We need a six-axis arc welding robot with a hollow wrist, complete with wire feeder, spool holder and torch. The customers are integrators who build fenced cells for small fabrication shops. Those shops weld frames and brackets in short runs and move the arm from job to job, so it has to bolt onto pedestals they already own. Plan on 400 a year.

It carries 4 kg at the wrist, torch included. Reach is at least 1.25 m from the base's turning axis to the wrist centre, and the arm must turn at least 150° each way. The three big axes should manage 190°/s and the wrist axes 350°/s. It has to return to a taught point within ±0.08 mm. Keep the whole thing under 180 kg without wire, because the shops' small hoists have to lift it. It lives in spatter, grinding dust and fume.

Now the things you can't change. The pedestal has four M16 holes on a 270 mm square and two 12 mm dowels, 130 mm left and right of centre. Our cabinet has 220 V servo drives for six motors, none above 1.5 kW. Wire comes on standard ISO 544 S 300 spools, 300 mm across and 103 wide; allow 20 kg for a full one, and it rides on the robot. Welding current is 350 A at 60% duty. The torch cable is 30 mm thick and must go through the wrist, so that it doesn't snag in corners. Wire, feeder and torch are live while welding and the arm is earthed, so keep the two apart.

**Design reasoning**

**Where the weight may sit**

I start with reach. A stretched arm cannot choose its torch angle, so at 1.25 m I want the elbow still bent. The shoulder stands 160 mm ahead of the turning axis and 440 up. The lower arm is 580 long. The forearm is 640 long and runs 200 above the elbow axis. That gives 160 + 580 + √(640² + 200²) = 1,410 mm.

The shoulder decides everything else. Stretched level, the 4 kg at the flange costs only 4 × 9.81 × 1.42 = 56 N m, so most of the load is the arm itself. I estimate 392 N m in all, with the torch counted in the 4 kg. A 1.5 kW motor is the cabinet's limit. Through a 121:1 cycloidal reducer at 80% it gives 4.77 × 121 × 0.8 = 462 N m, and the reducer is rated at 412. There is little to give away.

That places the spool. Over the elbow, where the wire path is shortest, a full one adds 20 × 9.81 × 0.58 = 114 N m, and the shoulder fails. It goes on a post on the turret, where the shoulder does not lift it. The feeder weighs 4.3 kg and costs about 22 N m behind the elbow. I accept that, because the wire is then pushed through a short torch cable.

A parallel link could keep the elbow's drive down at the shoulder. Motor and reducer weigh 7.8 kg, so it would save at most 7.8 × 9.81 × 0.58 = 44 N m. It needs a second link and more pivots, and it limits how far the arm folds. By my estimate the level arm stays within the rating without it, so motor 3 sits on its own axis.

The same margin picks the materials. Base and turret are ductile iron, since their weight does not load the shoulder. Lower arm, elbow and forearm are A356; in iron they would weigh about 2.6 times as much. At 400 a year these hollow shapes suit sand casting with milled seats. They get 1.2° of draft and mostly 5 mm inside radii, with walls of mostly 7 to 11 mm in iron and 4 to 8 in aluminium.

**A 30 mm cable through the wrist**

A motor on axis 4 would block the cable. So would the hollow strain wave unit that suits this torque, whose bore is 19 mm. I put motor and reducer in a lobe beside the axis, and a 56:80 spur pair drives a hollow spindle. A guide tube leaves 40 mm for the cable. Axis 6 is built the same way: the motor hangs 80 mm below a flange with a 40 mm bore.

Both pairs come after their reducers, so their play reaches the torch undiminished. On axis 4, 0.12 mm at a 60 mm radius is 0.4 mm at a point 200 mm off the axis. I split both pinions and spring the halves apart. Seven springs of 82 N at 31 mm hold 7 × 82 × 0.031 × 80/56 = 25 N m on axis 4. Two at 24 mm hold 3.9 N m on axis 6.

Motor 5 could sit straight on its axis, but it is 105 mm long and would stand some 80 mm further out beside the wrist. It would also block the reducer's bore, which I need for motor 6's lead. It lies in the deep root of the forearm instead, above the torch cable, and a belt on 345 mm centres drives the wrist. Forearm and wrist are one-sided, so the cable can bow out on the left as the wrist bends.

**What each axis has**

Holding loads here are estimates, taken with the torch and a further 4 kg.

- Axis 1 lifts nothing and has 380 N m.
- Axis 3 needs 134 of its reducer's 167.
- Axis 4 needs 16, and its reducer gives 16 × 80/56 = 22.9.
- Axis 5 needs 17, and its motor gives 0.32 × 88 × 0.7 = 19.7.
- Axis 6 has 3.4 N m, which holds 4 kg up to 87 mm off its axis.

The cycloidal reducers carry their links on their own bearings. Crossed roller bearings carry axes 4, 5 and 6. At the shoulder, six M14 screws clamp the lower arm: 6 × 55 kN × 0.15 × 0.05 m = 2,475 N m by friction, against a peak of 1,029. A diamond pin only sets the angle, because the seat already centres the joint.

**Turning without wringing the harness**

Axis 1 has a hollow reducer with its motor 86 mm behind, so the harness rises through the middle. The turret's clip is only 204 mm above the foot. A straight run of that length would twist by 165/0.2 = 825°/m, and the cable bears 360. I lay the harness in a loop on a tray in the base, which frees 0.6 m and brings the twist to 275°/m. An acetal guard keeps it off the steel sleeve.

Past the controller's ±165°, the turret's lug meets a bushed pin at 168.5°. Buffers and a stop block end axes 2 and 3.

Signal and power leads run through the lower arm in two conduits. The welding line is 70 mm² and 16 mm thick, too thick to share a 19 mm conduit with either lead, so it runs up the arm outside, in clamps. Its effective current is 350 × √0.6 = 271 A, or 3.9 A/mm².

The feeder stands on 13 mm of phenolic laminate, with a PET foil over the heads of its live screws. The earthed screws end in blind holes beside its frame. The spool turns on an insulating adapter, and the wire's eye sits in laminate.

Against dust, the belt room is closed and leads enter through grommets. The grease rooms have lip seals, O-rings and gaskets.

**Making and fitting**

Gears are 16MnCr5, hobbed and case hardened. Covers and brackets without deep shape are laser-cut sheet. Motors, reducers, bearings, feeder and torch are bought.

The turret goes onto the base with reducer 1 already in it. Motor 1, reducer 2 and motor 2 follow, then the lower arm. Elbow, forearm and the wrist's gear case are built on the bench. A 5 mm pin holds each split pinion wound up until its case is shut, and is then drawn out through a port that gets plugged. The harness goes in before the covers close. Gauge pins hold each axis at a known angle while its encoder is set, and a second battery socket lets the encoder pack be changed without losing that setting.

**Check against the brief**

- Payload, 4 kg with torch: not shown. By estimate the shoulder takes 392 of 412 N m stretched level, and more in the very worst pose. That pose must be worked out before release; above 412, reducer 2 must be larger or the arm lighter. To be confirmed on the first arm.
- Reach: met, 1,410 mm for 1,250.
- Turn: met, ±165° for ±150°.
- Speed: met. The slowest big axis does 215°/s for 190 and the slowest wrist axis 400 for 350. Motor 3 then runs at 245 × 121/6 = 4,941 of 5,000 rpm, and motor 5 at 5,867 of 6,000.
- Repeatability: not met when a point is approached from both sides, otherwise to be tested. Axis 1's spur pair is not sprung. Its 0.16 mm of play at 65 mm, through 32.54:1, is 0.11 mm at full reach when a point is approached from both sides, and 0.08 is allowed. Springing that pair would not be enough, as the reducer's own lost motion, up to 1 arc minute in units of this kind, adds 1,410 × 0.00029 = 0.41 mm. The manual therefore has each point taught with axis 1 coming from the side on which the program will reach it, and the return must be measured that way, as in ISO 9283. The buyer has still to be asked whether that rule will do; if not, axis 1 needs a tighter reducer and a sprung pair.
- Mass: met, 161 kg by estimate, under 180.
- Pedestal, drives and spool: met in size, with four 18 mm holes on a 270 mm square, 12 mm dowel holes at ±130, six 220 V motors up to 1.5 kW and a hub for 300 × 103 spools. The spool post's weld has yet to be calculated for 20 kg in motion.
- Torch cable: its 30 mm pass the 40 mm bores, but it bows into the open between them, so freedom from snagging is not shown. I have to work out how far it stands out over axis 5's travel, and add a guide if it can catch.
- Welding duty: conductor sized as above and a 350 A torch; heating to be tested.
- Separation of live parts: not met where the welding line passes from lower arm to elbow, until its bight there is longer; elsewhere provided for, to be tested.
- Sealing against dust, spatter and fume: provided for, to be tested.

The trade-offs are mine. The shoulder has at most 5% in hand, so the torch must count as payload, and a stretched arm needs about 0.25 s to reach top speed. The split pinions open under peak torque, which is 47 N m on axis 4 and 8 on axis 6. The torch cable has only about 25 mm to spare with the wrist straight, and the welding line between lower arm and elbow about 5, so both must be laid to length. For a live line 5 is too little: pulled taut, it can chafe through to the earthed arm. Before release it needs a longer bight there, clear of the lower arm over axis 3's whole travel and tried on the first arm. The model still has the short one. The stops end single axes only; poses that fold the arm onto itself are barred by the controller. The lower arm's upper rear buffer is never reached, because the stop block acts first.

design.py (build123d, millimetres) builds the pieces and their assembly, and ends with product, the parts list, where each made piece names the folder of its shop programs. Its other words: bodies: what moves as one, the first standing still; joins: how the copies of a body hold; joints: a tree, each at 0 in the pose drawn; couples: gears, screws, belts and cables; cables: drawn only; order: each copy with the way it comes from, and how far; show: about six seconds of the product at work; stands: false if it is held, hung or bolted down; mounted: what a wall, door or bench holds; yearly: how many are made in a year; spec: the ratings, loads, sizes and flows of such a product; drives: what moves each axis; tools: tool points with their payload; unit: two parts of one bought reducer or screw; tolerances: datums, sizes and fits that matter, by piece. Part 1 of 5:

FILE: design.py
"""Six-axis hollow-wrist arc welding robot, 4 kg, with wire feeder, spool holder and torch.

Each link is built in its own frame at the robot's zero: x forward, y to the left, z up, the origin on its axis.
"""
import math
from functools import cache
from typing import NamedTuple

from build123d import *


class Holes(NamedTuple):
    """A hole pattern that opens toward way ("-y") in the face at level; spots are the other two coordinates."""
    way: str
    level: float
    spots: list
    d: float
    depth: float
    kind: str = "through"  # through, tapped, tapped through, reamed, reamed through
    sink: tuple = ()  # counterbore or spot face above the level: diameter, height
    fine: float = 0  # pitch of a fine thread
    deep: float = 0  # the tap drill goes on to this depth

    @property
    def pitch(self):
        return self.fine or PITCH[self.d]

    @property
    def drilled(self):
        return self.deep or self.depth + (3 * self.pitch if self.kind == "tapped" else 1.5)


class Seat(NamedTuple):
    """A machined bore with a lead-in chamfer."""
    way: str
    level: float
    centre: tuple
    d: float
    depth: float
    lead: float = 0.5


class Servo(NamedTuple):
    frame: float
    flange: float
    pilot: float
    pilot_h: float
    circle: float
    screw: int
    shaft: float
    shaft_l: float
    key: float
    stator_l: float
    brake_l: float
    cap_d: float
    cap_l: float
    plug_d: float
    plugs: int
    aside: float = 0  # an angled plug lies flat on the cap, and its lead leaves this far beside the axis


class Cycloidal(NamedTuple):
    """Heights run from the output face toward the motor."""
    output: float
    length: float
    case: tuple
    pilot: float
    flange: tuple
    outer: float
    circle: float
    count: int
    screw: int
    input_d: float


class Gear(NamedTuple):
    module: float
    teeth: int
    z0: float
    z1: float

    @property
    def tip(self):
        return self.module * (self.teeth + 2)


class Scissor(NamedTuple):
    """A pinion in two halves, which coil springs in their joint turn against both flanks of the wheel."""
    gear: Gear
    joint: float
    springs: int
    track: float  # radius at which the springs lie
    recess: float  # diameter of the room for the screw heads
    lock: tuple  # spot of the hole through both halves, in which the fitter's pin holds them wound up with their teeth in line

    @property
    def play(self):
        """Turn of each half from the middle of the backlash, in degrees."""
        return math.degrees(2 * BACKLASH / self.gear.teeth)

    @property
    def hub(self):
        return [(self.gear.tip, self.joint, 0.3), (SCISSOR_HUB - FIT, self.joint), (SCISSOR_HUB - FIT, self.gear.z1 + 2.6, 0.4), (0, self.gear.z1 + 2.6)]

    @property
    def lock_hole(self):
        return Holes("-z", 0, [self.lock], LOCK_PIN_D, self.gear.z1, "reamed through")

    @property
    def groove(self):
        return CIRCLIP[0], self.gear.z1, self.gear.z1 + CIRCLIP[1] + 0.1

    @property
    def half(self):
        tip, top, floor = self.gear.tip, self.gear.z1, self.joint + 3.2
        return [(SCISSOR_HUB, floor, 0.3), (self.recess, floor), (self.recess, self.joint, 0.3), (tip, self.joint, 0.3), (tip, top, 0.5), (SCISSOR_HUB, top, 0.3)]


class Clip(NamedTuple):
    """A rubber-lined loop clamp: the line runs along y over x = 0, and the screw stands at +x."""
    d: float
    wall: float
    width: float
    legs: float  # thickness of both together
    reach: float
    screw: int

    @property
    def middle(self):
        return self.d / 2 + self.wall


def polar(r, angle, centre=(0, 0)):
    return centre[0] + r * math.cos(math.radians(angle)), centre[1] + r * math.sin(math.radians(angle))


def ring(d, count, start=0, centre=(0, 0)):
    return [polar(d / 2, start + 360 * k / count, centre) for k in range(count)]


def grid(us, vs):
    return [(u, v) for u in us for v in vs]


def sealed_seat(way, level, centre, servo, depth):
    """The rebate of a motor's O-ring, and the seat of its pilot below."""
    return Seat(way, level, centre, servo.pilot + 4, REBATE, 0), Seat(way, level - REBATE, centre, servo.pilot, depth - REBATE, 0.3)


# ---------------------------------------------------------------- sizes
O = (0, 0)
PITCH = {3: 0.5, 4: 0.7, 5: 0.8, 6: 1, 8: 1.25, 10: 1.5, 12: 1.75, 14: 2}
CLEAR = {3: 3.4, 4: 4.5, 5: 5.5, 6: 6.6, 8: 9, 10: 11, 12: 13.5, 14: 15.5, 16: 18}
HEAD = {3: (5.5, 2.5), 4: (7, 3), 5: (8.5, 4), 6: (10, 5), 8: (13, 6), 10: (16, 8), 12: (18, 10), 14: (21, 12)}  # ISO 4762: head, key
WASHERS = {6: (6.4, 12, 1.6), 10: (10.5, 20, 2), 14: (15, 28, 2.5)}  # ISO 7089, 300 HV
DRAFT = 1.2
POCKET_DRAFT = 2.5
BLEND, TIGHT = 5, 2.5  # radii of the castings' inside corners
IRON_STOCK = 3  # on the milled faces of iron castings
FIT = 0.04  # a pilot is this much under its H7 seat
DOWEL_POSITION = 0.018  # zone of the paired dowel holes in the wrist; each pair is reamed in one set-up
LIP_GRIP = 1.2  # a shaft seal's lip is this much under its shaft
BACKLASH = 0.04  # of the module, on each gear; scissor pinions take it up on axes 4 and 6; the teeth are hobbed and hardened, not ground

# Axes
SHOULDER = (160, 440)
LOWER_ARM = 580
ELBOW_OFFSET = 200
FOREARM = 640
WRIST = 200
POSE = (-110, 2, 22, -18, 39, 0)
LIMITS = ((-165, 165), (-90, 150), (-145, 85), (-150, 150), (-120, 120), (-200, 200))
MASTER = (45, -60, 60, 0, 0, 0)  # the folded pose in which gauge pins enter the mastering holes, and the encoders are set

# Servo motors with brake and absolute encoder: 130, 80, 60 and 40 frames
SERVO_1500 = Servo(130, 12, 110, 5, 145, 8, 22, 50, 6, 92, 36, 78, 52, 20, 2)
SERVO_750 = Servo(80, 8, 70, 3, 90, 6, 19, 35, 6, 76, 30, 62, 24, 15, 2)
SERVO_200 = Servo(60, 7, 50, 3, 70, 5, 14, 29, 5, 52, 30, 47, 23, 11, 1)
SERVO_100 = Servo(40, 6, 30, 2.5, 46, 4, 8, 25, 3, 56, 29, 30, 20, 10, 1, 18.5)

# Cycloidal reducers of sizes 50C, 40E and 20E
REDUCER_1 = Cycloidal(150, 68, (6, 68), 176, (28, 50), 222, 198, 8, 10, 84)
REDUCER_2 = Cycloidal(135, 76, (8, 68), 160, (18, 42), 190, 175, 16, 8, 36)
REDUCER_3 = Cycloidal(105, 65, (6, 58), 124, (16, 36), 145, 135, 16, 6, 30)
CARRIER_1 = ring(125, 9)
CARRIER_2 = [polar(50, a + b) for a in (90, 270) for b in (-34, 0, 34)]
CARRIER_3 = [polar(34, a + b) for a in (0, 180) for b in (-36, 0, 36)]
DOWEL_1, DOWEL_2, DOWEL_3 = polar(62.5, 60), (-36, 0), (0, -26)
DIAMOND_D, DIAMOND_SHANK, DIAMOND_HEAD = 8, 7, 11  # its seat centres each carrier, and a diamond pin clocks it
DIAMOND_LAND, DIAMOND_FLANK, DIAMOND_PRESS = 1.6, 30, 0.02  # its r6 shank is this much over the H7 hole, so that it cannot turn
DIAMOND_COLLAR, DIAMOND_SINK = (11, 2), (12, 2.2)  # the carrier traps its collar in a counterbore
RATIO_1, RATIO_2, RATIO_3, RATIO_4, RATIO_5, RATIO_6 = 32.54, 121, 121, 50, 80, 50
CORD, MOTOR_CORD, REBATE = 2.5, 1.5, 1.15  # O-rings on the reducers' pilots, squeezed 20%; and under the motors' flanges, in a rebate, 23%
CORD_GROOVE, GASKET_T = 3.4, 0.5  # width of a pilot's groove; oil-proof gasket paper under the covers of the grease rooms
HARNESS_CLIP, LEAD_CLIP = Clip(35, 1.5, 12, 3, 30, 6), Clip(5, 2.3, 12, 1.6, 11.5, 5)
HOSE_CLIP, CONNECTOR_CLIP = LEAD_CLIP._replace(d=6), LEAD_CLIP._replace(d=12, reach=13.5)
LEAD_D, CONNECTOR_L, GROMMET_D = 5.5, 56, 13  # leads of motors 5 and 6; the in-line connector of the latter passes the holes of its split grommets

# Hollow strain wave unit 17 of axes 4 and 5, from its seat
WAVE_BODY, WAVE_FLANGE, WAVE_FLANGE_T, WAVE_DEPTH = 64, 84, 7, 28.5
WAVE_OUTPUT, WAVE_OUT, WAVE_INPUT, WAVE_IN, WAVE_BORE = 54, 20, 32, -35.5, 19
WAVE_RING_Z = -6
WAVE_CASE_HOLES = Holes("+z", WAVE_FLANGE_T, ring(74, 12), 3.5, WAVE_FLANGE_T)
WAVE_PILOT, WAVE_WEB = 0.7, 6.3  # recess and web of what is screwed to the output, which stands 1 proud
WAVE_OUT_TAPS = Holes("+z", WAVE_OUT, ring(40, 12), 3, 4.5, "tapped")
WAVE_IN_TAPS = Holes("-z", WAVE_IN, ring(25.5, 6, 30), 3, 4.5, "tapped", deep=5)

# Scissor pinions of axes 4 and 6
SCISSOR_HUB, CIRCLIP = 14, (13.4, 1, 2.1, 3.5)  # DIN 471 14 x 1: groove, thickness, width, lug
SPRING_D, SPRING_WIRE, SPRING_COILS, SPRING_FREE, SPRING_FITTED = 6, 1.2, 3.5, 10.5, 9  # 82 N as fitted
LOCK_PIN_D = 5
SPRING_POCKET = (10, SPRING_D / 2 + 0.1, 2)  # in each half: width, depth, corner radius

# Base
DRUM_D, DRUM_H, FOOT_PITCH, FOOT_H = 300, 166, 270, 20
BOX_END, BOX_HALF, BOX_TOP = -300, 95, 158
CARRIER_Z = 80
LID_X, LID_H = (-296, -210), 22
STOP_AT, STOP_PIN_D, STOP_SLEEVE_D, STOP_H = (-191, 0), 20, 32, 27
DRUM_RIBS = ring(DRUM_D - 8, 2, 90)
FOOT_HOLES = Holes("+z", FOOT_H - 2, grid(*[(-FOOT_PITCH / 2, FOOT_PITCH / 2)] * 2), CLEAR[16], FOOT_H - 2, sink=(32, 3))
FOOT_DOWELS = Holes("-z", 0, [(0, -130), (0, 130)], 12, 12, "reamed through")
BASE_SEAT = Seat("+z", CARRIER_Z + 4, O, REDUCER_1.output, 4, 1)
SLEEVE_SEAT = Seat("+z", CARRIER_Z, O, 76, 10)
BASE_BORE = Seat("+z", CARRIER_Z - 10, O, 48, 13)
BASE_CARRIER_HOLES = Holes("-z", CARRIER_Z - 20, CARRIER_1, CLEAR[10], 20, sink=(18, 3))
BASE_DOWEL = Holes("+z", CARRIER_Z - DIAMOND_SINK[1], [DOWEL_1], DIAMOND_D, DIAMOND_SHANK + 1, "reamed", DIAMOND_SINK)
SLEEVE_TAPS = Holes("+z", BASE_BORE.level, ring(64, 3), 4, 12, "tapped through")
SLEEVE_HOLES = Holes("-z", 0, SLEEVE_TAPS.spots, CLEAR[4], 5)
DRAIN_HOLES = Holes("+z", 73, ring(220, 4, 45), 8, 8)  # they drain the well, and hold the casting down on the mill
PLATE_TAPS = Holes("-x", BOX_END, grid((-85, 85), (12, 78, 144)), 5, 8, "tapped")
LID_TAPS = Holes("+z", BOX_TOP, grid((LID_X[0] + 18, LID_X[1] - 10), (-80, 80)), 5, 8.5, "tapped", deep=10)
STOP_SEAT = Holes("+z", BOX_TOP, [STOP_AT], STOP_PIN_D, 36, "reamed through")
BASE_MASTER = Holes("+z", DRUM_H, DRUM_RIBS[:1], 6, 12, "reamed")
CLIP_AT, CEILING_Z = (-96, -4), 58
CLIP_TAP = Holes("-z", CEILING_Z, [(CLIP_AT[0] + HARNESS_CLIP.reach, CLIP_AT[1])], 6, 11, "tapped")
TRAY_T, TRAY_SEAT = 1.5, Seat("-z", 0, O, 268, 6, 0)  # the tray and its screws lie above the foot's face
TRAY_TAPS = Holes("-z", TRAY_SEAT.depth, ring(254, 4, 45), 4, 6, "tapped through")
OUTLET_1_AT, DRAIN_1_X, DRAIN_1_Z = (46, 20), 148, 70  # old grease leaves reducer 1 under its carrier, by a drilled rib to the front of the drum
OUTLET_1 = Holes("+z", CARRIER_Z - REBATE, [OUTLET_1_AT], 6, CARRIER_Z - REBATE - DRAIN_1_Z, sink=(13.5, REBATE))
DRAIN_1 = Holes("+x", DRAIN_1_X, [(OUTLET_1_AT[1], DRAIN_1_Z)], 10, 14, "tapped", fine=1, deep=DRAIN_1_X - OUTLET_1_AT[0] + 3.5)
CONNECTOR_T = 5
CONNECTOR_X = BOX_END - CONNECTOR_T
SOCKETS = [((-57, 78), 103), ((9, 78), 83)]  # middle and screw pitch: power, size 16B, and signals, size 10B
SOCKET_PITCH, SOCKET_W, SOCKET_LEVERS = 32, 43, 57  # across: screws, housing, and over its levers
WELD_SOCKET_AT, GAS_AT = (60, 40), (60, 116)
SOCKET_TAPS = Holes("-x", CONNECTOR_X, [(y + u * SOCKET_PITCH, z + v * pitch) for (y, z), pitch in SOCKETS for u, v in grid(*[(-0.5, 0.5)] * 2)], 4, CONNECTOR_T, "tapped through")
WELD_SOCKET_TAP = Holes("-x", CONNECTOR_X, [WELD_SOCKET_AT], 20, CONNECTOR_T, "tapped through", fine=1)
GAS_TAP = Holes("-x", CONNECTOR_X, [GAS_AT], 12, CONNECTOR_T, "tapped through", fine=1)
EARTH_TAP = Holes("+x", BOX_END, [(-25, 127)], 5, CONNECTOR_T, "tapped through")
EARTH_WIRE = (21.8, 0, 3.6)  # where it leaves its ring terminal
LID_HOLES = Holes("+z", BOX_TOP + 13, LID_TAPS.spots, CLEAR[5], 13, sink=(10, 10))
BOARD, BOARD_AT, BOARD_Z = (50, 80, 1.6), (sum(LID_X) / 2, -28), BOX_TOP + 10
BOARD_SPOTS, BOARD_PLUGS = grid((-20, 20), (-35, 35)), ((0, -32), (-18, 0), (10, -32))
BATTERY_AT = (BOARD_AT[0], 41)
BOARD_TAPS = Holes("-z", BOARD_Z, [(BOARD_AT[0] + u, BOARD_AT[1] + v) for u, v in BOARD_SPOTS], 3, 7.5, "tapped")
BATTERY_TAPS = Holes("-z", BOARD_Z, ring(46, 2, 90, BATTERY_AT), 3, 7.5, "tapped")

# Drive 1
CENTRE_GEAR, PINION_1 = Gear(2, 65, 0, 14), Gear(2, 21, 0, 17)
MOTOR_1_AT = (-CENTRE_GEAR.module * (CENTRE_GEAR.teeth + PINION_1.teeth) / 2, 0)
GEAR_1_Z, MOTOR_1_Z = CARRIER_Z + 78, 204
CENTRE_TAPS = Holes("+z", 81, ring(71, 6), 5, 13, "tapped")
CENTRE_GEAR_HOLES = Holes("+z", 8, CENTRE_TAPS.spots, CLEAR[5], 5, sink=(10, 6))
PINION_1_TAP = Holes("+y", 18, [(0, 31)], 6, 9, "tapped through")

# Turret
DISC_D, DISC_Z, DECK_Z = 344, 170, 192
SKIRT_Z = CARRIER_Z + REDUCER_1.flange[1]
TUB_X, TUB_HALF, TUB_TOP, IRON_WALL = (-186, 62), 92, 300, 8
ARM_FACE_2 = -118  # output face of reducer 2
RING_FACE, RING_R, MOTOR_2_Y = ARM_FACE_2 + REDUCER_2.flange[1], 98, 5
SIDE_BOX = [(-66, 222, 8), (130, 222, 8), (137, 300, 6), (82, 328, 10), (-14, 328, 6), (-33, 305, 6), (-66, 305, 5)]
SIDE_FACE, SIDE_T, POST_FACE = -209, 6, 120
TURRET_SEAT_1 = Seat("-z", SKIRT_Z, O, REDUCER_1.pilot, 19, 1)
TURRET_SEAL_SEAT = Seat("-z", 177, O, 72, 9, 1)
TURRET_BORE = Seat("-z", 186, O, 54, 22, 0)
TURRET_TAPS_1 = Holes("-z", SKIRT_Z, ring(REDUCER_1.circle, REDUCER_1.count, 22.5), 10, 20, "tapped")
MOTOR_1_REBATE, MOTOR_1_SEAT = sealed_seat("+z", MOTOR_1_Z, MOTOR_1_AT, SERVO_1500, 6)
MOTOR_1_TAPS = Holes("+z", MOTOR_1_Z, ring(SERVO_1500.circle, 4, 45, MOTOR_1_AT), 8, 15, "tapped")
TURRET_SEAT_2 = Seat("-y", RING_FACE, SHOULDER, REDUCER_2.pilot, 28, 1)
TURRET_TAPS_2 = Holes("-y", RING_FACE, ring(REDUCER_2.circle, REDUCER_2.count, 11.25, SHOULDER), 8, 18, "tapped")
MOTOR_2_REBATE, MOTOR_2_SEAT = sealed_seat("+y", MOTOR_2_Y, SHOULDER, SERVO_1500, 24)
MOTOR_2_TAPS = Holes("+y", MOTOR_2_Y, ring(SERVO_1500.circle, 4, 45, SHOULDER), 8, 15, "tapped")
TUB_RIM, TUB_MOUTH = (TUB_X[0] + 3, 55, -90, 90, 6), (-168, 46, -77, 77, 10)
RIM_GASKET_T, HOOD_Z = 1, TUB_TOP + 0.8  # the cover squeezes its rubber gasket 20%
RIM_BOSSES = grid((-172, -131), (-86, 86))
HOOD_TAPS = Holes("+z", TUB_TOP, grid((-172, -90, -4, 44), (-84, 84)), 5, 9, "tapped")
ANCHOR_BAR, ANCHOR_Y, ANCHOR_Z = 20, (-55, -HARNESS_CLIP.middle), DECK_Z + 12  # the block that carries the harness's clip over the sleeve
ANCHOR_TAPS = Holes("+z", DECK_Z, grid((HARNESS_CLIP.reach,), (-39, -49)), 4, 7.5, "tapped")
ANCHOR_CLIP_TAP = Holes("+y", ANCHOR_Y[1], [(HARNESS_CLIP.reach, ANCHOR_Z)], 6, 11, "tapped")
EYE_TAPS = Holes("+z", 296, grid((-67,), (-116, 116)), 10, 20, "tapped", sink=(38, 10))  # DIN 580 M10; the sunk seat keeps the eye below the lower arm through its rear buffer's stroke
EYE_BOSS_D, EYE_BOSS_Z = 30, EYE_TAPS.level - 31  # the bosses hold the whole thread and keep the holes blind
REAR_STOP_2 = (22, 54, -152, -116, 4)  # the pad on which the rear buffer of axis 2 lands
SIDE_TAPS = Holes("-y", SIDE_FACE, [(-55, 233), (-55, 294), (35, 233), (35, 317), (120, 233)], 5, 9, "tapped")
POST_X, POST, POST_WALL, POST_Z = -8, 45, 4, (210, 495)
POST_TAPS = Holes("+y", POST_FACE, grid((POST_X,), (226, 276)), 8, 20, "tapped")
LEAD_GLAND_TAPS = Holes("+y", TUB_HALF + 1, grid((36,), (232, 266)), 16, 11, "tapped through", (24, 3), 1.5)
LINE_GLAND_TAP = Holes("-y", -TUB_HALF - 1, [(-150, 256)], 32, 11, "tapped through", (46, 3), 1.5)
GREASE_1 = Holes("+z", DECK_Z, [(0, 58), (0, -58)], 10, 15, "tapped through", fine=1)
GREASE_2 = Holes("+z", SHOULDER[1] + RING_R + 4, [(SHOULDER[0], -36)], 10, 12, "tapped", (16, 3), 1, 38)
DRAIN_2 = Holes("+y", MOTOR_2_Y, [polar(74, -90, SHOULDER)], 10, 12, "tapped", fine=1, deep=38)
TURRET_MASTER_1 = Holes("-z", 181, [polar(BASE_MASTER.spots[0][1], 90 - MASTER[0])], 6, DECK_Z - 181, "reamed through")  # in the open deck, ahead of the spool post
MASTER_2 = (112, 162)  # radius and angle of the hole in the zero mark lug
TURRET_MASTER_2 = Holes("-y", -56, [polar(*MASTER_2, SHOULDER)], 8, 32, "reamed through")
CONDUIT_D, CONDUIT_WALL = 24, (84, 92)
TURRET_CONDUITS, TURRET_WINDOW = [(-194, 297), (-166, 297)], (SIDE_FACE, -151, 283, 311)  # the side cover shuts their grommet in
HOOD_FLANGE, ALU_WALL = 6, 4
HOOD_HOLES = Holes("+z", HOOD_Z + 4, HOOD_TAPS.spots, CLEAR[5], 4, sink=(10, 4))

# Lower arm, from axis 2
ELBOW_AT = (0, LOWER_ARM)
ARM_FACE_3 = -108  # output face of reducer 3
ARM_INNER, ARM_PARTING, ARM_OUTER = -116, -121, -196
HUB_2_R, HUB_3_R, FLOOR_2, FLOOR_3, ARM_BOW = 85, 62, -140, -125, -19
ARM_SIDE = [(0, 0, HUB_2_R), (-16, 55, 100), (342, 250, -300), (342, 430, -300), (*ELBOW_AT, HUB_3_R), (68, 450, 150)]
ARM_SEAT_2 = Seat("+y", ARM_FACE_2 + 5, O, REDUCER_2.output, 5, 1)
ARM_SEAT_3 = Seat("+y", ARM_FACE_3 + 3, ELBOW_AT, REDUCER_3.output, 3, 1)
ARM_HOLES_2 = Holes("-y", ARM_FACE_2 - 18, CARRIER_2, CLEAR[14], 18, sink=(34, 5))
ARM_HOLES_3 = Holes("-y", ARM_FACE_3 - 15, [(x, LOWER_ARM + z) for x, z in CARRIER_3], CLEAR[10], 15, sink=(24, 4))
ARM_DOWEL_2 = Holes("+y", ARM_FACE_2 - DIAMOND_SINK[1], [DOWEL_2], DIAMOND_D, ARM_FACE_2 - DIAMOND_SINK[1] - FLOOR_2, "reamed through", DIAMOND_SINK)
ARM_DOWEL_3 = Holes("+y", ARM_FACE_3 - DIAMOND_SINK[1], [(DOWEL_3[0], LOWER_ARM + DOWEL_3[1])], DIAMOND_D, ARM_FACE_3 - DIAMOND_SINK[1] - FLOOR_3, "reamed through", DIAMOND_SINK)
CLAMP_PITCH, CLAMP_T, SADDLE_T, LINE_D, ARM_CLAMPS = 52, 6, 2, 20, (190, 400)
ARM_CLAMP_TAPS = Holes("-y", ARM_OUTER - 1, grid((ARM_BOW - CLAMP_PITCH / 2, ARM_BOW + CLAMP_PITCH / 2), ARM_CLAMPS), 6, 12, "tapped through")
ARM_FIXING = Holes("+y", ARM_INNER, ARM_CLAMP_TAPS.spots, 5, ARM_INNER - FLOOR_3)  # for the screws that hold the casting down on the mill
REAR_BUFFER_TAPS = Holes("-x", -90, [(-130, 125), (-130, 498)], 8, 15, "tapped")  # the stop block ends axis 3 before anything reaches the upper one
FRONT_BUFFER_TAPS = Holes("+x", 74, [(-130, 156), (-96, 455)], 8, 15, "tapped")
SPARE_TAPS = Holes("-y", ARM_OUTER, [(-50, 429)], 5, 7, "tapped through"), Holes("-y", -144, [(-83, 498)], 4, 5, "tapped")  # for the user's cable clips
BLOCK_TAPS = Holes("-x", -66, grid((-120,), (LOWER_ARM + 23, LOWER_ARM + 39)), 8, 18, "tapped", deep=21)
STOP_BLOCK = [(0, 0), (0, 38), (-26, 38), (-58, 18), (-50, 0)]
STOP_BLOCK_T, STOP_TONGUE, STOP_BLOCK_Y, STOP_BLOCK_Z = 49, 24, -83, LOWER_ARM + 13
STOP_NOSE = [(-12, 0), (-8, 26.5), *STOP_BLOCK[2:]]  # the part beside reducer 3; its slope meets the elbow's buffer squarely at -147 degrees
STOP_BLOCK_HOLES = Holes("-x", -20, [(z - STOP_BLOCK_Z, STOP_BLOCK_Y - y) for y, z in BLOCK_TAPS.spots], CLEAR[8], 20, sink=(14, 39))
ARM_EARTH_TAP = Holes("-y", FLOOR_3 - 3, [(14, 110)], 5, ARM_INNER - FLOOR_3 + 3, "tapped through", (18, 4))
MASTER_3 = (88, -20)  # radius and angle of the hole in the elbow's stop lug
ARM_MASTER_2 = Holes("+y", ARM_INNER, [polar(MASTER_2[0], MASTER_2[1] + MASTER[1])], 8, ARM_INNER - FLOOR_3, "reamed through")
ARM_MASTER_3 = ARM_MASTER_2._replace(spots=[polar(MASTER_3[0], MASTER_3[1] - MASTER[2], ELBOW_AT)], d=6)

# Elbow housing, from axis 3
AXIS_4 = (0, ELBOW_OFFSET)
GEAR_4, PINION_4 = Gear(1.5, 80, 0, 16), Gear(1.5, 56, 0, 16)
SCISSOR_4 = Scissor(PINION_4, 9, 7, 31, 47, (-30, 0))  # a spring to every 8 teeth; together they hold 25 N m about axis 4
LOBE_ANGLE, LOBE_R, CASE_R = -18, 58, 101
LOBE = polar(GEAR_4.module * (GEAR_4.teeth + PINION_4.teeth) / 2, LOBE_ANGLE, AXIS_4)
ELBOW_HUB_R, ELBOW_FACE, MOTOR_3_Y = 77, ARM_FACE_3 + REDUCER_3.flange[1], 3
ELBOW_REAR, CASE_BACK, CASE_FACE, ELBOW_SIDE, SHELF_Z = 51, 124, 156, -108, 115
ELBOW_BOX_Z, STOP_LUG, STOP_LUG_END = (102, 310), [(60, -6), (109, -6, 3), (103, -39, 6), (50, -39)], -105
FRONT_STOP_3 = [(112, 108), (115, 81, 3), (146, 79, 3), (143, 108)]  # the lower arm's upper front buffer meets this lug squarely at 86 degrees
GEAR_4_X, BEARING_4_X = 137, 168
WAVE_4_X = GEAR_4_X - WAVE_OUT
BEARING_4 = (80, 165, 22)
SEAL_4, SEAL_4_X = (80, 110, 10), 120  # it parts the gears' grease from the leads
SEAL_4_SEAT = Seat("-x", SEAL_4_X - 4, AXIS_4, SEAL_4[1], SEAL_4[2] + 4, 0)
SEAL_4_SHOULDER = Seat("-x", SEAL_4_X + SEAL_4[2], AXIS_4, 107, 3, 0)
ELBOW_SEAT = Seat("-y", ELBOW_FACE, O, REDUCER_3.pilot, 24, 0.8)
ELBOW_TAPS = Holes("-y", ELBOW_FACE, ring(REDUCER_3.circle, REDUCER_3.count, 11.25), 6, 17, "tapped")
MOTOR_3_REBATE, MOTOR_3_SEAT = sealed_seat("+y", MOTOR_3_Y, O, SERVO_750, 22)
MOTOR_3_TAPS = Holes("+y", MOTOR_3_Y, ring(SERVO_750.circle, 4, 45), 6, 11, "tapped")
WAVE_4_ROOM = Seat("+x", CASE_BACK + 9, LOBE, WAVE_FLANGE + 2, CASE_BACK + 9 - WAVE_4_X, 0)
WAVE_4_SEAT = Seat("+x", WAVE_4_X, LOBE, WAVE_BODY, 30)
WAVE_4_TAPS = Holes("+x", WAVE_4_X, ring(74, 12, 0, LOBE), 3, 10, "tapped")
MOTOR_4_SEAT = Seat("-x", ELBOW_REAR, LOBE, SERVO_200.pilot, 17)
MOTOR_4_TAPS = Holes("-x", ELBOW_REAR, ring(SERVO_200.circle, 4, 45, LOBE), 5, 11, "tapped")
REAR_PLATE_TAPS = Holes("-x", ELBOW_REAR, ring(121, 4, 45, AXIS_4), 4, 9, "tapped")
FEEDER_PLUG_TAPS = Holes("-x", 65, [(-82, 224), (-82, 276)], 16, 8, "tapped through", (26, 5), 1.5)
GAS_GLAND_TAP = FEEDER_PLUG_TAPS._replace(spots=[(-82, 172)])
CASE_TAPS = Holes("+x", CASE_FACE, [*(polar(92, a, AXIS_4) for a in (25, 85, -58, -110)), *grid((-96,), (117, 200)), (-82, 299), *(polar(51.5, LOBE_ANGLE + a, LOBE) for a in (-62, 0, 62))], 5, 12, "tapped")
CASE_THROUGH = Holes("+x", CASE_FACE, CASE_TAPS.spots[:3], 4.2, CASE_FACE - CASE_BACK)  # these are drilled through
CASE_DOWELS = Holes("+x", CASE_FACE, [polar(92, 55, AXIS_4), (-96, 150)], 5, 12, "reamed")
COVER_DOWEL_L, COVER_DOWEL_OUT = 30, 19  # they guide the cover from 3 before its wheel meets the pinion
ELBOW_COVER_TAPS = Holes("-y", ELBOW_SIDE, grid((74, 146), (134, 296)), 5, 12, "tapped")
ELBOW_BLOCK_AT, BLOCK_PITCH = (110, 215), 50
ELBOW_BLOCK_TAPS = Holes("-y", ELBOW_SIDE, ring(BLOCK_PITCH, 2, 0, ELBOW_BLOCK_AT), 4, 9, "tapped")
LEAD_WINDOW = (79, 112, 66, 110, 8)  # the leads of motors 3 and 4 leave here
SHELF_TAPS = Holes("+z", SHELF_Z, grid((-22, 22), (-28, 28)), 6, 14, "tapped")
GREASE_3 = Holes("-x", -ELBOW_HUB_R - 4, [(-30, -8)], 10, 12, "tapped", (16, 3), 1, 32)
DRAIN_3 = Holes("+y", MOTOR_3_Y, [(0, -47)], 10, 12, "tapped", fine=1, deep=22)
GREASE_4 = Holes("+z", ELBOW_BOX_Z[1] + 4, [(142, -12)], 10, 13, "tapped through", (16, 3), 1)
BOX_PORT = GREASE_4._replace(spots=[(104, -68)], depth=14)  # a plugged spare way into the side box
LUG_BUFFER_TAP = Holes("+z", -10, [(94, -93)], 8, 27.5, "tapped through")
ELBOW_MASTER = Holes("-y", STOP_LUG_END, [polar(*MASTER_3)], 6, 10, "reamed", deep=10)
GEAR_COVER_FACE, GEAR_COVER_FRONT, LOBE_FRONT = CASE_FACE + GASKET_T, 182, 172
BEARING_4_SEAT = Seat("+x", GEAR_COVER_FRONT, AXIS_4, BEARING_4[1] + 0.1, GEAR_COVER_FRONT - BEARING_4_X, 1)
GEAR_COVER_BORE = Seat("+x", BEARING_4_X, AXIS_4, 134, BEARING_4_X - GEAR_COVER_FACE)
BEARING_4_TAPS = Holes("+x", BEARING_4_X, ring(148, 10, 0, AXIS_4), 5, BEARING_4_X - GEAR_COVER_FACE, "tapped through")
BEARING_4_HOLES = Holes("+z", BEARING_4[2] - 5.4, ring(148, 10), CLEAR[5], BEARING_4[2] - 5.4, sink=(9.5, 5.4))
GEAR_COVER_HOLES = Holes("+x", CASE_FACE + 10, CASE_TAPS.spots, CLEAR[5], 10 - GASKET_T, sink=(9.5, 17))
GEAR_COVER_DOWELS = CASE_DOWELS._replace(way="-x", level=GEAR_COVER_FACE, depth=COVER_DOWEL_OUT + 0.5)
LOCK_PORT_4 = Holes("+x", LOBE_FRONT, [polar(30, -15, LOBE)], 10, 10, "tapped through", fine=1)  # the scissor pinion's pin is drawn out here
CROWN_TAP = Holes("+x", GEAR_COVER_FRONT, [(-10, 301)], 8, 14, "tapped")  # in the boss on top of the cover
DRAIN_4 = Holes("+x", GEAR_COVER_FRONT, [(-72, 132)], 10, 10, "tapped through", fine=1)
COVER_MASTER = Holes("+x", GEAR_COVER_FRONT, [polar(91, -90, AXIS_4)], 6, 10, "reamed")
GEAR_4_HOLES = Holes("-z", 23, ring(97, 10), CLEAR[5], 8, sink=(10, 23))
GEAR_4_WINDOWS = Holes("-z", 0, ring(96, 10, 18), 12, 31)
PINION_4_SEATS = Seat("-z", 0, O, WAVE_OUTPUT, WAVE_PILOT, 0), Seat("-z", WAVE_PILOT, O, 28, 3, 0)
PINION_4_HOLES = Holes("+z", SCISSOR_4.joint, WAVE_OUT_TAPS.spots, CLEAR[3], SCISSOR_4.joint - WAVE_PILOT)
COUPLING_HOLES = Holes("-z", 0, WAVE_IN_TAPS.spots, CLEAR[3], 21.5)
REAR_T = 4
GUIDE_TAPS = Holes("+z", REAR_T, ring(58, 3, 90), 4, REAR_T, "tapped through")
GUIDE_HOLES = Holes("-z", 0, GUIDE_TAPS.spots, CLEAR[4], 6)
ELBOW_COVER_TOP = -146
ELBOW_CONDUITS, ELBOW_WALL, ELBOW_WINDOW = [(122.5, -122), (97.5, -122)], (138, 148), (84, 136, -136, ELBOW_SIDE)  # the cover squeezes their grommet against the housing
ELBOW_CLAMPS = (((119, 250), 55), ((117, 172), -50))
ELBOW_COVER_HOLES = Holes("-y", ELBOW_SIDE - 6, ELBOW_COVER_TAPS.spots, CLEAR[5], 6, sink=(10, 2))
ELBOW_CLAMP_TAPS = Holes("-y", ELBOW_COVER_TOP, [p for at, a in ELBOW_CLAMPS for p in ring(CLAMP_PITCH, 2, a, at)], 6, 8, "tapped through")

# Forearm, from where axis 4 passes over axis 3
AXIS_5 = (FOREARM, 0)
FOREARM_ROOT = BEARING_4_X + BEARING_4[2]
TIP_R = 47
FOREARM_SIDE = [(212, -96, 16), (312, -82, 30), (455, -60, -40), (*AXIS_5, TIP_R), (395, -60, 150), (270, 60, 30), (212, 56, 16)]
BEAM_INNER, BEAM_FACE, COVER_OUTER, ROOT_LEFT, WAVE_5_Y = -58, -86, -110, 64, -50
FOREARM_WALL = 6
BEAM_FLOOR = BEAM_INNER - FOREARM_WALL
BELT_PITCH, BELT_W, BELT_TEETH, PULLEY_TEETH = 3, 9, 272, (40, 44)  # HTD 816-3M-9; the wrist pulley keeps 3.3 between its grooves and its seat
PULLEY_R = [n * BELT_PITCH / (2 * math.pi) for n in PULLEY_TEETH]
BELT_FREE = (BELT_TEETH - sum(PULLEY_TEETH) / 2) * BELT_PITCH
BELT_CENTRES = (BELT_FREE + math.sqrt(BELT_FREE ** 2 - 8 * (PULLEY_R[1] - PULLEY_R[0]) ** 2)) / 4
BELT_SLOPE, BELT_Y, MOTOR_5_Y, MOTOR_PLATE_T = 9, WAVE_5_Y + WAVE_IN, -72, 4
MOTOR_5_AT = polar(BELT_CENTRES, 180 - BELT_SLOPE, AXIS_5)
MOTOR_PLATE_HALF, MOTOR_PLATE_SLOTS = 25, grid((-33, 33), (-8, 8))  # the plate shuts the motor's way in, and its screws lie between the belt's runs
MOTOR_PLATE_TAPS = Holes("-z", 0, ring(SERVO_100.circle, 4, 45), 4, MOTOR_PLATE_T, "tapped through")
MOTOR_5_TAPS = Holes("-y", MOTOR_5_Y, [(MOTOR_5_AT[0] + u, MOTOR_5_AT[1] + v) for u, v in MOTOR_PLATE_SLOTS], 4, 9, "tapped", deep=11)
ROOT_TAPS = Holes("-x", FOREARM_ROOT, GEAR_4_HOLES.spots, 5, 12, "tapped")
ROOT_BORE = Seat("-x", FOREARM_ROOT - 5, O, 66, 24, 1)
ROOT_PILOT = Seat("-x", ROOT_BORE.level, O, BEARING_4[0] - FIT, 5)
WAVE_5_ROOM = Seat("+y", WAVE_5_Y + 9, AXIS_5, WAVE_FLANGE + 1, 9)
WAVE_5_SEAT = Seat("+y", WAVE_5_Y, AXIS_5, WAVE_BODY, 15)
WAVE_5_TAPS = Holes("+y", WAVE_5_Y, ring(74, 12, 0, AXIS_5), 3, 10, "tapped")
BELT_COVER_TAPS = Holes("-y", BEAM_FACE, [(270, 85), (390, 85), (465, 74.5), (537, 61.5), (610, 48), (610, -38), (520, -24.5), (372, -67), (242, -107)], 4, 10, "tapped")
BELT_COVER_REAR_TAP = Holes("-y", BEAM_FACE, [(205, 10)], 4, 14, "tapped")  # deeper, so that the cover takes one length of screw
FIXING_TAPS = Holes("+y", BEAM_INNER, [(405, -22), (500, 0), (570, 36)], 8, FOREARM_WALL, "tapped through")  # they hold the casting down on the mill, and are then plugged
FLOOR_LEAD_HOLE = Holes("-y", BEAM_FLOOR, [(244, 0)], GROMMET_D, FOREARM_WALL)  # the only way into the belt room
TIP_TAP = Holes("+x", FOREARM + TIP_R - 7 * math.tan(math.radians(DRAFT)), [(-74, 0)], 5, 7, "tapped through")
CONNECTOR_U, LEAD_CLIP_U, GUARD_U = -225, -165, -96  # motor 6's connector, the clip from which its lead twists, and the guard's foot: from axis 5 along the belt
FLOOR_CLIPS = ((CONNECTOR_CLIP, polar(CONNECTOR_U, -BELT_SLOPE, AXIS_5)), (LEAD_CLIP, polar(LEAD_CLIP_U, -BELT_SLOPE, AXIS_5)))
FLOOR_CLIP_TAPS = Holes("-y", BEAM_FLOOR, [polar(clip.reach, -90 - BELT_SLOPE, at) for clip, at in FLOOR_CLIPS], 5, FOREARM_WALL, "tapped through")
GUARD_SEAT = Seat("-y", BEAM_FLOOR, polar(GUARD_U, -BELT_SLOPE, AXIS_5), 28, 1, 0)
GUARD_HOLES = Holes("+z", 4, grid((GUARD_U,), (-7.5, 7.5)), CLEAR[4], 4 + GUARD_SEAT.depth)
GUARD_TAPS = Holes("-y", BEAM_FLOOR + GUARD_SEAT.depth, [polar(v, 90 - BELT_SLOPE, GUARD_SEAT.centre) for _, v in GUARD_HOLES.spots], 4, FOREARM_WALL - GUARD_SEAT.depth, "tapped through")
GUARD_RAMP, GUARD_ROOF = (-88, -34), (30.5, 33.5)
GUARD_COLLAR = [(WAVE_BODY + 0.2, 1.5, 0.8), (72, 1.5), (72, 14, 0.5), (WAVE_BODY + 0.2, 14)]  # it centres the guard on the housing of reducer 5
DUST_RING_X, DUST_RING_T, ROOT_LEADS = 194, 8, [polar(28, 150), polar(28, 180)]
FOREARM_MASTER_4 = Holes("-x", 197, [(y, z - ELBOW_OFFSET) for y, z in COVER_MASTER.spots], 6, 8, "reamed through")
FOREARM_MASTER_5 = Holes("+z", 46.5, [(FOREARM, -53.5)], 4, 5.5, "reamed", deep=5.5)  # a gauge with two pins bridges to the wrist's hole
BELT_COVER_POST = Holes("-y", BEAM_FACE, [(428, 0)], 4, 10, "tapped")
COVER_BOSS_D = 11  # at the root of the bosses for the belt cover: slim, so that the walls feed them
COVER_BOSSES = BELT_COVER_TAPS.spots + BELT_COVER_REAR_TAP.spots + BELT_COVER_POST.spots
BELT_COVER_HOLES = Holes("-y", BEAM_FACE - 12, BELT_COVER_TAPS.spots + BELT_COVER_POST.spots, CLEAR[4], 12, sink=(8, 3))
BELT_COVER_REAR_HOLE = Holes("-y", BEAM_FACE - 8, BELT_COVER_REAR_TAP.spots, CLEAR[4], 8, sink=(8, 7))  # in the cover's slope, so its seat lies lower

# Wrist, from the wrist centre
GEAR_6 = PINION_6 = Gear(1, 80, 0, 10)
SCISSOR_6 = Scissor(PINION_6, 5, 2, 24, 29, polar(33.5, 22.5))  # its springs hold 3.9 N m about axis 6
MOTOR_6_AT = (0, -GEAR_6.module * (GEAR_6.teeth + PINION_6.teeth) / 2)
WRIST_R, WRIST_OUTER, WRIST_INNER, WRIST_HUB = 44, -56, -26, -13
WRIST_HALF, LID_6_X, LID_6_FACE, CASE_6_FRONT, GEAR_6_X, MOTOR_6_X = 46, 133, 141, 183, 154, 119
CASE_6_X = LID_6_FACE + GASKET_T
BEARING_6, BEARING_6_X = (50, 66, 8), 173.5
RETAINER_SPIGOT = 1.8  # it presses the outer ring, and the retainer's flange stays 0.3 clear of the case
WRIST_RELIEF = Seat("-y", WRIST_OUTER, O, 98, 17, 0)
WRIST_FACE = WAVE_5_Y + WAVE_OUT
WRIST_FLOOR = WRIST_FACE + WAVE_WEB
WRIST_ROOM = Seat("-y", WRIST_FACE - 9, O, WAVE_BODY + 2, 9 - WAVE_PILOT)
WRIST_SEAT = Seat("-y", WRIST_FACE - WAVE_PILOT, O, WAVE_OUTPUT, WAVE_PILOT, 0)
WRIST_POCKET = Seat("+y", WRIST_HUB, O, 66, WRIST_HUB - WRIST_FLOOR)
LOOP_ROOM = WRIST_POCKET._replace(centre=polar(14, 217), d=52)  # here the lead of motor 6 curls into its loop
WRIST_BORE = Seat("+y", WRIST_FLOOR, O, 26, 3)
BARB_ROOM = Seat("-y", WRIST_FACE, O, 30, WAVE_WEB - WRIST_BORE.depth, 0)  # the liner's barb snaps out here
WRIST_HUB_HOLES = Holes("+y", WRIST_FLOOR, WAVE_OUT_TAPS.spots, CLEAR[3], WAVE_WEB)
WRIST_CAP_TAPS = Holes("+y", WRIST_HUB, ring(76, 3, 45), 3, 8, "tapped")
WRIST_MASTER = Holes("+z", WRIST_R, [(0, -34)], 4, 7, "reamed", deep=7)
CAP_T, LEAD_NOTCH, NOTCH_GROMMET_Z = 1.5, (24, 10, 9), (-33, -26)  # x of the way for motor 6's lead, its width and depth
CASE_6_TAPS = Holes("-y", -WRIST_HALF, grid((161, 174), (-32, 32)), 5, 9, "tapped")
CASE_6_DOWELS = Holes("-y", -WRIST_HALF, grid((147,), (-32, 32)), 5, 6, "reamed")
WRIST_END_HOLES = Holes("-y", -WRIST_HALF - 4.5, CASE_6_TAPS.spots, CLEAR[5], 4.5, sink=(9.5, 6))
WRIST_END_DOWELS = Holes("+y", -WRIST_HALF, CASE_6_DOWELS.spots, 5, 10, "reamed through")
CASE_6 = [(-WRIST_HALF, MOTOR_6_AT[1] - WRIST_HALF, 28), (WRIST_HALF, MOTOR_6_AT[1] - WRIST_HALF, 28), (WRIST_HALF, WRIST_HALF, 28), (-WRIST_HALF, WRIST_HALF, 4)]
GEAR_6_ROOM = Seat("-x", CASE_6_X, O, GEAR_6.tip + 2, 25.5)

PINION_6_ROOM = Seat("-x", CASE_6_X, MOTOR_6_AT, PINION_6.tip + 2, 38.5)
BEARING_6_SEAT = Seat("+x", CASE_6_FRONT, O, BEARING_6[1], CASE_6_FRONT - BEARING_6_X)
CASE_6_BORE = Seat("+x", BEARING_6_X, O, 62, BEARING_6_X - CASE_6_X - GEAR_6_ROOM.depth, 0)
LID_6_TAPS = Holes("-x", CASE_6_X, grid((-33, 33), (33, MOTOR_6_AT[1] / 2, MOTOR_6_AT[1] - 33)), 4, 10, "tapped")
LID_6_DOWELS = Holes("-x", CASE_6_X, [(-40, -52), (40, -28)], 5, 8, "reamed")
RETAINER_TAPS = Holes("-z", 0, ring(76, 6), 3, 8, "tapped through")
RETAINER_GROOVE = (83.5, 2, 0.85)  # of the O-ring under the retainer's flange, outside its screws: middle diameter, width, depth
RETAINER_HOLES = Holes("-x", CASE_6_FRONT - 12.5, RETAINER_TAPS.spots, CLEAR[3], 12.5, sink=(6, 3.5))
RETAINER_MASTER = Holes("+z", 8, [polar(35, -90)], 4, 5, "reamed", deep=5)
LID_6_HOLES = Holes("-x", LID_6_X + 4.4, LID_6_TAPS.spots, CLEAR[4], 3.6, sink=(7.5, 4.4))
LID_6_PINS = Holes("-x", LID_6_X, LID_6_DOWELS.spots, 5, 8, "reamed through")
LID_6_SEAL = Seat("-x", LID_6_X, O, 52, 4.5)
LID_6_BORE = Seat("-x", LID_6_X + 4.5, O, 47, 3.5, 0)
GEARHEAD_BODY, GEARHEAD_OUTPUT, GEARHEAD_OUT = 44, 32, GEAR_6_X + 2 - LID_6_X  # strain wave gearhead 11
GEARHEAD_RING_Z = 4.5
GEARHEAD_SEAT = Seat("-x", LID_6_X, MOTOR_6_AT, GEARHEAD_BODY, 8)
LOCK_PORT_6 = Holes("-x", LID_6_X, [polar(33.5, 25, MOTOR_6_AT)], 8, 8, "tapped through")  # the scissor pinion's pin is drawn out here
GEARHEAD_TAPS = Holes("-x", LID_6_X, ring(51, 4, 0, MOTOR_6_AT), 3, 8, "tapped through")
GEARHEAD_MOTOR_TAPS = Holes("-z", MOTOR_6_X - LID_6_X, MOTOR_PLATE_TAPS.spots, 4, 8, "tapped")
GEARHEAD_OUT_TAPS = Holes("+z", GEARHEAD_OUT, ring(22, 6), 3, 6, "tapped")
PINION_6_SEATS = (Seat("-z", 0, O, GEARHEAD_OUTPUT, 2, 0),)
PINION_6_HOLES = Holes("+z", SCISSOR_6.joint, GEARHEAD_OUT_TAPS.spots, CLEAR[3], SCISSOR_6.joint - 2)
PINION_6_WINDOWS = Holes("-z", 0, [polar(26, a + b) for a in (90, 270) for b in (-44, 0, 44)], 16, PINION_6.z1)
CAN_TOP, CAN_W = 5, 60
CAN_TAPS = Holes("-x", LID_6_X, [(y, MOTOR_6_AT[1] + z) for y, z in grid((-28, 28), (-28, 28))], 3, 8, "tapped through")
CAN_HOLES = Holes("-x", LID_6_X - 13, CAN_TAPS.spots, CLEAR[3], 13)
CAN_LEAD_HOLE = Holes("+z", MOTOR_6_AT[1] + 27.5, [(LEAD_NOTCH[0], -11)], GROMMET_D, 6, sink=(18, 3))  # the lead is drawn out here as the can slides over the plugged motor
TOOL_FLANGE_D, TOOL_BORE = 78, 40
TOOL_TAPS = Holes("+z", WRIST - LID_6_X, ring(68, 6), 4, 8, "tapped through")
TOOL_DOWEL = Holes("+z", WRIST - LID_6_X, [polar(34, 90)], 5, 8, "reamed through")
TOOL_MASTER = TOOL_DOWEL._replace(spots=RETAINER_MASTER.spots, d=4)
MOUNT_L, MOUNT_D, MOUNT_WINDOWS, WINDOW_FLOOR = 80, 58, ((17, 27), (44, 66)), 13
MOUNT_HOLES = Holes("+z", 9, TOOL_TAPS.spots, CLEAR[4], 9)
MOUNT_DOWEL = Holes("-z", 0, TOOL_DOWEL.spots, 5, 9, "reamed through")
MOUNT_MASTER = Holes("-z", 0, RETAINER_MASTER.spots, CLEAR[4], 9)
MOUNT_TAPS = Holes("+z", MOUNT_L, ring(49, 4, 45), 4, 8, "tapped")
KEY_6 = (4, 14, GEAR_6_X + 10 - LID_6_X)  # DIN 6885 A 4 x 4 x 14: width, length, middle
NECK_STRAIGHT, NECK_R, NECK_BEND, NOZZLE_L = 84, 70, 42, 112

# Wire feeder on the elbow, and spool holder on the turret
BRACKET_T, BRACKET_X, BRACKET_HALF, BRACKET_DROP = 4, (-180, 42), 64, (54, 25)
BRACKET_SLOPE, BRACKET_END_HALF, BRACKET_R, RELIEF = (-160, -40), 40, 5, 2
INSULATOR_T, FOIL_T, FEEDER_X = 13, 1, (-176, -34)
INSULATOR = (FEEDER_X[0] - 4, FEEDER_X[1] + 6, -46, 46)
FEEDER_Z = SHELF_Z + BRACKET_T + FOIL_T + INSULATOR_T
FEEDER_TAPS = Holes("-z", FEEDER_Z, grid((-164, -42), (-14, 10)), 6, 10, "tapped")
INSULATOR_HOLES = Holes("-z", FEEDER_Z - 4, FEEDER_TAPS.spots, CLEAR[6], 4, sink=(13, INSULATOR_T - 4))
# The feeder is live. The earthed screws end in blind holes beside its frame, and the foil shuts in the heads of its own
INSULATOR_TAPS = Holes("-z", FEEDER_Z - INSULATOR_T, grid((-156, -100), (-38, 38)), 6, 8.5, "tapped", deep=10)
HOSE_SLOPE, HOSE_CLIP_AT = 17, (-126, 77)
HOSE_CLIPS = [HOSE_CLIP_AT, polar(60, HOSE_SLOPE, HOSE_CLIP_AT)]  # they hold the gas hose inboard of the stop block's sweep
HOSE_CLIP_TAPS = Holes("-y", -BRACKET_HALF, [polar(HOSE_CLIP.reach, 90 + HOSE_SLOPE, at) for at in HOSE_CLIPS], 5, BRACKET_T, "tapped through")
COUPLER_AT = (0, 88)
SPOOL_AT, SPOOL_D, SPOOL_DEPTH, SPOOL_T, CLEAR_T = (-40, 560), 324, 130, 5, 3
SPOOL_Y = POST_FACE + POST + SPOOL_T  # inner face of the spool plate
SPOOL_PLATE, SPOOL_LEGS = (-102, 22, POST_Z[1], 612), (60, 32)
SPOOL_ARM_L, SPOOL_ARM_W, SPOOL_ARM_LEG, SPOOL_ARM_ANGLE = 264, 96, 84, 153
SPOOL_CIRCLE, SPOOL_GAP = 74, 0.5
SPOOL_SPOTS = ring(SPOOL_CIRCLE, 3, 90)
SPOUT_X, SPOUT_R, SPOUT_ANGLE = 108, 26, -34  # the cover's spout points at the arm's eye
WIRE_EXIT = (122, 150, 16, 112, 8)  # its mouth is as wide as the winding
SPOOL_HUB_TAPS = Holes("-z", 0, ring(SPOOL_CIRCLE, 3, SPOOL_ARM_ANGLE - 90 - SPOUT_ANGLE), 8, 8, "tapped through")
SPOOL_SEAT, SPOOL_W, SPOOL_BORE, SPOOL_PIN = 12.5, 103, 50, 44.5  # ISO 544 spool S 300: 300 x 103, bore 50.5, driving hole 10 at 44.5

# Turned pieces: (diameter, z[, chamfer]) round the section
SLEEVE = [(44, 2, 0.5), (52, 2), (52, 0, 0.3), (76 - FIT, 0, 0.5), (76 - FIT, 5, 0.5), (50, 5), (50, 122, 1), (44, 122, 1)]
BORE_GUARD = [(41, 0, 1.5), (51.8, 0, 0.3), (51.8, 2, 0.3), (43.9, 2), (43.9, 126, 0.3), (41, 126, 0.8)]  # keeps the harness off the steel
STOP_PIN = [(0, -STOP_SEAT.depth), (STOP_PIN_D + 0.03, -STOP_SEAT.depth, 1), (STOP_PIN_D + 0.03, STOP_H), (24, STOP_H), (24, STOP_H + 4, 1), (0, STOP_H + 4)]  # it yields at 70 kN, and takes a runaway's 450 J in 7 mm of bending
STOP_SLEEVE = [(STOP_PIN_D, 0), (STOP_SLEEVE_D, 0), (STOP_SLEEVE_D, STOP_H), (STOP_PIN_D, STOP_H)]
CENTRE_GEAR_BLANK = [(56, 3, 0.5), (REDUCER_1.input_d, 3), (REDUCER_1.input_d, 0, 0.5), (CENTRE_GEAR.tip, 0, 0.5), (CENTRE_GEAR.tip, 14, 0.5), (56, 14, 0.5)]
PINION_1_BLANK = [(SERVO_1500.shaft, 0, 0.5), (PINION_1.tip, 0, 1), (PINION_1.tip, 17, 0.5), (36, 17), (36, 40, 0.5), (SERVO_1500.shaft, 40, 0.8)]
GEAR_4_BLANK = [(72, SEAL_4_X - GEAR_4_X, 1), (SEAL_4[0], SEAL_4_X - GEAR_4_X, 1.5), (SEAL_4[0], 0), (GEAR_4.tip, 0, 0.8), (GEAR_4.tip, GEAR_4.z1, 0.5), (111, GEAR_4.z1), (111, 31, 0.5), (BEARING_4[0] + 0.02, 31), (BEARING_4[0] + 0.02, 39, 0.8), (72, 39, 1)]
PINION_4_BLANK = [(0, 0), (PINION_4.tip, 0, 0.5), *SCISSOR_4.hub]
COUPLING = [(SERVO_200.shaft, 0, 0.5), (38, 0, 0.5), (38, 24, 0.5), (WAVE_INPUT, 24, 0.5), (WAVE_INPUT, COUPLING_HOLES.depth), (SERVO_200.shaft, COUPLING_HOLES.depth, 0.3)]
GUIDE_TUBE = [(40, 0, 2), (68, 0, 0.5), (68, 6, 0.5), (46, 6), (46, 176, 1), (40, 176, 1)]
LINER = [(23, -1, 0.5), (30, -1, 0.3), (30, 0), (26.7, 0), (26.7, 4.8, 0.8), (17, 4.8), (17, 74, 0.4), (14, 74, 0.8), (14, 3.3, 0.6), (23, 3.3)]
LINER_GROOVE = (WRIST_BORE.d, 0, WRIST_BORE.depth)
GEAR_6_BLANK = [(50.02, 0, 0.5), (GEAR_6.tip, 0, 0.5), (GEAR_6.tip, 10, 0.5), (60, 10), (60, BEARING_6_X - GEAR_6_X, 1.5), (50.02, BEARING_6_X - GEAR_6_X, 0.5)]  # the bore is ground to slide on the bearing's seat
PINION_6_BLANK = [(0, 0), (PINION_6.tip, 0, 0.5), *SCISSOR_6.hub]
FLANGE_PITCH, FLANGE_THREAD, FLANGE_RELIEF, KEY_FLOOR = 1.5, (12, 19), (47.6, 19, 22), 22.5
TOOL_FLANGE = [(TOOL_BORE, 0, 1.2), (45, 0, 0.7), (45, 12), (50, 12, 1), (50, BEARING_6_X + BEARING_6[2] - LID_6_X), (55, BEARING_6_X + BEARING_6[2] - LID_6_X, 0.8), (55, 59), (TOOL_FLANGE_D, 59, 0.5), (TOOL_FLANGE_D, 67, 0.5), (TOOL_BORE, 67, 0.5)]
RETAINER = [(61, -RETAINER_SPIGOT, 0.3), (BEARING_6[1] - FIT, -RETAINER_SPIGOT, 0.3), (BEARING_6[1] - FIT, 0), (88, 0, 0.5), (88, 8, 0.8), (63, 8, 0.5), (63, 2.5), (61, 2.5)]
TORCH_MOUNT = [(34, -3, 0.5), (TOOL_BORE - FIT, -3, 0.5), (TOOL_BORE - FIT, 0), (TOOL_FLANGE_D, 0, 0.5), (TOOL_FLANGE_D, 9, 0.5), (MOUNT_D, 9), (MOUNT_D, MOUNT_L, 1), (34, MOUNT_L, 0.5)]


# ---------------------------------------------------------------- sketches and features
def toward(way):
    return Vector(*(float(way[0] + "1") * (axis == way[1]) for axis in "xyz"))


def plane(axis, level):
    """Sketch plane across an axis; its coordinates are the other two, in the order x, y, z."""
    return {"x": Plane.YZ.offset(level), "y": Plane.XZ.offset(-level), "z": Plane.XY.offset(level)}[axis]


def along(way, level, centre=O, turn=0):
    """Place of a round thing whose z points toward way."""
    face = plane(way[1], level)
    return Plane(face.from_local_coords(centre), face.x_dir, toward(way)).location * Rot(0, 0, turn)


def chain(runs):
    """A face through corners and three-point arcs, joined by lines."""
    edges = []
    for run, after in zip(runs, runs[1:] + runs[:1]):
        if len(run) == 3:
            edges.append(Edge.make_three_point_arc(*run))
        if (Vector(run[-1]) - Vector(after[0])).length > 1e-6:
            edges.append(Edge.make_line(run[-1], after[0]))
    return Face(Wire(edges))


def outline(*corners):
    """Polygon through (u, v[, corner radius])."""
    points, runs = [Vector(c[0], c[1]) for c in corners], []
    for k, (corner, p) in enumerate(zip(corners, points)):
        if len(corner) < 3:
            runs.append([p])
            continue
        a, b = (points[k - 1] - p).normalized(), (points[(k + 1) % len(points)] - p).normalized()
        half, r = math.radians(a.get_angle(b)) / 2, corner[2]
        runs.append([p + a * (r / math.tan(half)), p + (a + b).normalized() * (r / math.sin(half) - r), p + b * (r / math.tan(half))])
    return chain(runs)


def wrap(*circles, inset=0):
    """Outline drawn counterclockwise round circles (u, v, radius); a negative radius is a hollow."""
    circles = [(u, v, r - inset) for u, v, r in circles]
    normals = [math.degrees(math.atan2(b[1] - a[1], b[0] - a[0]) - math.acos((a[2] - b[2]) / math.dist(a[:2], b[:2]))) for a, b in zip(circles, circles[1:] + circles[:1])]
    runs = []
    for k, (u, v, r) in enumerate(circles):
        turn = (normals[k] - normals[k - 1]) % 360 - 360 * (r < 0)
        runs.append([polar(r, normals[k - 1] + f * turn, (u, v)) for f in (0, 0.5, 1)])
    return chain(runs)


def oblong(u0, u1, v0, v1, r=0):
    return outline(*[(u, v, r)[:3 if r else 2] for u, v in ((u0, v0), (u1, v0), (u1, v1), (u0, v1))])


def square(side, r=0, centre=O):
    return oblong(centre[0] - side / 2, centre[0] + side / 2, centre[1] - side / 2, centre[1] + side / 2, r)


def disc(d, centre=O):
    return Face(Wire.make_circle(d / 2, Plane((*centre, 0))))


def hexagon(flats):
    return outline(*ring(flats / math.cos(math.pi / 6), 6))


def chamfered(profile):
    """The (diameter, z) points of a turned section, with its chamfers."""
    points, out = [Vector(p[0] / 2, p[1]) for p in profile], []
    for k, (corner, p) in enumerate(zip(profile, points)):
        out += [p + (q - p).normalized() * corner[2] for q in (points[k - 1], points[(k + 1) % len(points)])] if len(corner) > 2 else [p]
    return [(2 * p.X, p.Y) for p in out]


def spun(profile):
    return Solid.revolve(Face(Wire.make_polygon([(d / 2, 0, z) for d, z in chamfered(profile)])), 360, Axis.Z)


class Pad(BasePartObject):
    """A sketch extruded along an axis from one level to another, with draft and a radius on its far edge."""

    def __init__(self, sketch, axis, start, end, draft=0, edge=0, mode=Mode.ADD):
        run = toward("+" + axis) * (end - start)
        way = run.normalized()
        solid = Solid.extrude(plane(axis, start) * sketch, run)
        if draft:
            solid = solid.draft([f for f in solid.faces() if abs(f.normal_at().dot(way)) < 0.5], Plane(plane(axis, start).origin, z_dir=way), draft)
        if edge:
            solid = solid.fillet(edge, solid.faces().sort_by(Axis((0, 0, 0), way))[-1].edges())
        super().__init__(solid, mode=mode)


class Turned(BasePartObject):
    """A section revolved about an axis."""

    def __init__(self, profile, axis="z", centre=O, mode=Mode.ADD):
        super().__init__(along("+" + axis, 0, centre) * spun(profile), mode=mode)


def places(holes, above=0):
    return [along(holes.way, holes.level, spot) * Pos(0, 0, above) for spot in holes.spots]
